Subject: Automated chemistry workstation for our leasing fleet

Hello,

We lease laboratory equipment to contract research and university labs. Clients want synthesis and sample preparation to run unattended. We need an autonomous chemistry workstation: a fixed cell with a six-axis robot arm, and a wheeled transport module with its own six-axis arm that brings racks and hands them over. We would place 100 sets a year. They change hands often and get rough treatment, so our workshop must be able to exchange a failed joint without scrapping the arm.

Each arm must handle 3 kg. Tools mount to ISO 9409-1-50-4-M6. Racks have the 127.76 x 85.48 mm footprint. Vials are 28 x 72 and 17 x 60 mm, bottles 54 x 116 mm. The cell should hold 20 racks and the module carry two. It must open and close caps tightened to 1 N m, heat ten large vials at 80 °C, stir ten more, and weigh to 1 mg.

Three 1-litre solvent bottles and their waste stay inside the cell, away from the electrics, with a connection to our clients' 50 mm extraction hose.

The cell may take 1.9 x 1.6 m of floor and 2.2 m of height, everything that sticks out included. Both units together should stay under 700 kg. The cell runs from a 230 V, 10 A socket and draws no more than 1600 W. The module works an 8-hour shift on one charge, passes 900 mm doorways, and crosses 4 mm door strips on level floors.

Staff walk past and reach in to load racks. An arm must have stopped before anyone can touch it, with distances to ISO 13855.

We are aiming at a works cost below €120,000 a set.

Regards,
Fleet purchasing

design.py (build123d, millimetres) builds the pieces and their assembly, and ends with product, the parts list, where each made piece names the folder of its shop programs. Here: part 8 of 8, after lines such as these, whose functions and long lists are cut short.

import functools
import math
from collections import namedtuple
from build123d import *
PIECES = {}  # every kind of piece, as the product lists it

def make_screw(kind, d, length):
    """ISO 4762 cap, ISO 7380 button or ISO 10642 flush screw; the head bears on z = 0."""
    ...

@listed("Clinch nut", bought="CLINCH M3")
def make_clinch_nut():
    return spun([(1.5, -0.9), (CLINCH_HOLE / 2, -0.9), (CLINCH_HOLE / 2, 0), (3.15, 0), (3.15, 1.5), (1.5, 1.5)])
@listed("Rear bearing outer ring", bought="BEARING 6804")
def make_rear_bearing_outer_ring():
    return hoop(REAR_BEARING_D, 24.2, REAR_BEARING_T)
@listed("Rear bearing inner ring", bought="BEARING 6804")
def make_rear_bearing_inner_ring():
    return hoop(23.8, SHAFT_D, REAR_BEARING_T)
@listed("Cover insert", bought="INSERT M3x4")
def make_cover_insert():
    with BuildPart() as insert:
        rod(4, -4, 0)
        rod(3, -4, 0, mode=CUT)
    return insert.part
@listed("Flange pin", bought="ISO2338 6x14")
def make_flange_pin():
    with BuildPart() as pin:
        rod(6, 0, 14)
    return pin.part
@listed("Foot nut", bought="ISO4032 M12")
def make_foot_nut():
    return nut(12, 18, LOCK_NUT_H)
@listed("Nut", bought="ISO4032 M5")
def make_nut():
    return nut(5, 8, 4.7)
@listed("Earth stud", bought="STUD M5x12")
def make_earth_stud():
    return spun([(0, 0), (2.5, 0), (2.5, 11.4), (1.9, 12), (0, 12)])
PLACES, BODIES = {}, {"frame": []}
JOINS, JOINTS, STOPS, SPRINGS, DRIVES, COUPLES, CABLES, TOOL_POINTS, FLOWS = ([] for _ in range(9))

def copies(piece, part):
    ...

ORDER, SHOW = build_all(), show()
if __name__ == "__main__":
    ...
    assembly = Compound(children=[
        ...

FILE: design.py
        *copies("Button screw M4x12", make_screw("Button", 4, 12)),  # Button screw M4x12
        *copies("Button screw M4x16", make_screw("Button", 4, 16)),  # Button screw M4x16
        *copies("Button screw M4x16, thread lock", make_screw("Button", 4, 16)),  # Button screw M4x16, thread lock
        *copies("Button screw M5x10", make_screw("Button", 5, 10)),  # Button screw M5x10
        *copies("Button screw M5x10, thread lock", make_screw("Button", 5, 10)),  # Button screw M5x10, thread lock
        *copies("Button screw M5x14", make_screw("Button", 5, 14)),  # Button screw M5x14
        *copies("Button screw M5x30", make_screw("Button", 5, 30)),  # Button screw M5x30
        *copies("Button screw M5x50", make_screw("Button", 5, 50)),  # Button screw M5x50
        *copies("Button screw M6x25, thread lock", make_screw("Button", 6, 25)),  # Button screw M6x25, thread lock
        *copies("Button screw M8x60", make_screw("Button", 8, 60)),  # Button screw M8x60
        *copies("Cap screw M3x6, thread lock", make_screw("Cap", 3, 6)),  # Cap screw M3x6, thread lock
        *copies("Cap screw M3x8, thread lock", make_screw("Cap", 3, 8)),  # Cap screw M3x8, thread lock
        *copies("Cap screw M3x12, thread lock", make_screw("Cap", 3, 12)),  # Cap screw M3x12, thread lock
        *copies("Cap screw M3x14, thread lock", make_screw("Cap", 3, 14)),  # Cap screw M3x14, thread lock
        *copies("Cap screw M3x18, thread lock", make_screw("Cap", 3, 18)),  # Cap screw M3x18, thread lock
        *copies("Cap screw M3x25", make_screw("Cap", 3, 25)),  # Cap screw M3x25
        *copies("Cap screw M3x30, thread lock", make_screw("Cap", 3, 30)),  # Cap screw M3x30, thread lock
        *copies("Cap screw M3x65, thread lock", make_screw("Cap", 3, 65)),  # Cap screw M3x65, thread lock
        *copies("Cap screw M4x10, thread lock", make_screw("Cap", 4, 10)),  # Cap screw M4x10, thread lock
        *copies("Cap screw M4x16, thread lock", make_screw("Cap", 4, 16)),  # Cap screw M4x16, thread lock
        *copies("Cap screw M4x20", make_screw("Cap", 4, 20)),  # Cap screw M4x20
        *copies("Cap screw M4x50, thread lock", make_screw("Cap", 4, 50)),  # Cap screw M4x50, thread lock
        *copies("Cap screw M4x80, thread lock", make_screw("Cap", 4, 80)),  # Cap screw M4x80, thread lock
        *copies("Cap screw M5x6, thread lock", make_screw("Cap", 5, 6)),  # Cap screw M5x6, thread lock
        *copies("Cap screw M5x18, thread lock", make_screw("Cap", 5, 18)),  # Cap screw M5x18, thread lock
        *copies("Cap screw M5x25, thread lock", make_screw("Cap", 5, 25)),  # Cap screw M5x25, thread lock
        *copies("Cap screw M5x75, thread lock", make_screw("Cap", 5, 75)),  # Cap screw M5x75, thread lock
        *copies("Cap screw M6x16, thread lock", make_screw("Cap", 6, 16)),  # Cap screw M6x16, thread lock
        *copies("Cap screw M6x20, thread lock", make_screw("Cap", 6, 20)),  # Cap screw M6x20, thread lock
        *copies("Cap screw M8x12, thread lock", make_screw("Cap", 8, 12)),  # Cap screw M8x12, thread lock
        *copies("Cap screw M8x20, thread lock", make_screw("Cap", 8, 20)),  # Cap screw M8x20, thread lock
        *copies("Cap screw M8x25", make_screw("Cap", 8, 25)),  # Cap screw M8x25
        *copies("Cap screw M8x30, thread lock", make_screw("Cap", 8, 30)),  # Cap screw M8x30, thread lock
        *copies("Cap screw M8x35", make_screw("Cap", 8, 35)),  # Cap screw M8x35
        *copies("Cap screw M8x50", make_screw("Cap", 8, 50)),  # Cap screw M8x50
        *copies("Cap screw M10x25, thread lock", make_screw("Cap", 10, 25)),  # Cap screw M10x25, thread lock
        *copies("Flush screw M3x8, thread lock", make_screw("Flush", 3, 8)),  # Flush screw M3x8, thread lock
        *copies("Flush screw M3x12", make_screw("Flush", 3, 12)),  # Flush screw M3x12
        *copies("Flush screw M3x12, thread lock", make_screw("Flush", 3, 12)),  # Flush screw M3x12, thread lock
        *copies("Flush screw M3x14, thread lock", make_screw("Flush", 3, 14)),  # Flush screw M3x14, thread lock
        *copies("Flush screw M3x20", make_screw("Flush", 3, 20)),  # Flush screw M3x20
        *copies("Flush screw M4x12", make_screw("Flush", 4, 12)),  # Flush screw M4x12
        *copies("Flush screw M4x16", make_screw("Flush", 4, 16)),  # Flush screw M4x16
        *copies("Flush screw M4x16, thread lock", make_screw("Flush", 4, 16)),  # Flush screw M4x16, thread lock
        *copies("Flush screw M4x20, thread lock", make_screw("Flush", 4, 20)),  # Flush screw M4x20, thread lock
        *copies("Flush screw M4x35, thread lock", make_screw("Flush", 4, 35)),  # Flush screw M4x35, thread lock
        *copies("Flush screw M5x12, thread lock", make_screw("Flush", 5, 12)),  # Flush screw M5x12, thread lock
        *copies("Flush screw M5x20, thread lock", make_screw("Flush", 5, 20)),  # Flush screw M5x20, thread lock
        *copies("Flush screw M6x20, thread lock", make_screw("Flush", 6, 20)),  # Flush screw M6x20, thread lock
        *copies("Flush screw M8x30, thread lock", make_screw("Flush", 8, 30)),  # Flush screw M8x30, thread lock
    ])

    product = {
        "name": "Autonomous chemistry workstation with two six-axis robot arms",
        "yearly": 100,
        "pieces": PIECES,
        "bodies": BODIES,
        "joins": JOINS,
        "joints": JOINTS,
        "stops": STOPS,
        "springs": SPRINGS,
        "drives": DRIVES,
        "couples": COUPLES,
        "tools": TOOL_POINTS,
        # Cell: 230 V 10 A from the fused inlet, through the breaker, to a 48 V 20 A and a 24 V 25 A supply. Both supplies, the frame, the deck
        # and the four panels have earth wires of their own. Carrier: a 48 V 40 Ah pack with a 60 A fuse, and a 24 V 5 A converter.
        # 48 V passes each unit's two contactors, then the fuse block: 15 A to the arm, and on the carrier 15 A to each wheel drive (12 A peak;
        # they have their own drivers and brakes) and 4 A to each pair of jacks (1 A each, with drivers of their own). Behind the contactors, a chopper takes
        # what the drives give back: from 54 V in the cell, and from 58 V on the carrier.
        # The arm's cable takes up the controller's CAN pair and the relay's release line at the fuse block. The harness has these three cores and
        # two of 1.5 mm2, and runs from board to board on plugs for 15 A (30 A peak). The controller keeps the arm under 700 W, 1400 W for 2 s.
        # The bus is terminated in the controller, and by the switch on the board of axis 6.
        # Each drive board feeds its motor (three leads; 0.145 N m/A rms; axis 2 takes 14 A rms as rated and a crest of 30 A at its peak, measured both ways),
        # switches its brake (blue leads) and reads its encoder (grey lead); that of axis 6 also feeds the light ring (12 V) and, through the flange, the gripper.
        # 24 V, fused, feeds controllers, safety relays, sensor module, scanners and pendant. The contactors' second poles take it to the station module.
        # Its drivers: dosing lift, shuttle, nozzle lift, nozzle swing, index table (2 A each). Its outputs: syringe pump, valve block, metering pump,
        # vial clamp, two stirrers (1 A each), and two reactor regulators (5 A each), which feed the heaters and read the probe in their block (white lead).
        # The sensor module has the balance (serial port), ioniser, fume sensor, waste level switch (through its isolator; light blue lead), ring light and both light bars.
        # The cell's two cameras and the carrier's two speakers take PoE from their controllers.
        # Stop circuit: the cell's six buttons and three scanners, and the carrier's two buttons, two scanners and pendant (stop button and enabling switch; its data go on
        # to the controller) are two-channel inputs of the safety relay. Its prompt contact has the controller ramp all axes down. After 0.5 s it drops both
        # contactors, whose mirror contacts it watches, and the release line. That line alone feeds the arm's brake coils and enables its gate drivers and
        # the wheel drives, so torque ends and the brakes close without software.
        # Liquids: two flasks feed the valve block and the syringe pump; the third feeds metering pump and nozzle. The canister takes the pump's
        # waste and the drains of both cups. The needle is flushed into a waste vial on the shuttle.
        "cables": CABLES,
        "order": ORDER,
        "show": SHOW,
        "spec": {"grams": 610000, "volts": 230, "watts": 1600, "run_hours": 8, "hot": {f"Reactor heater-{k}": 80 for k in range(1, 5)}, "flows": FLOWS},
    }
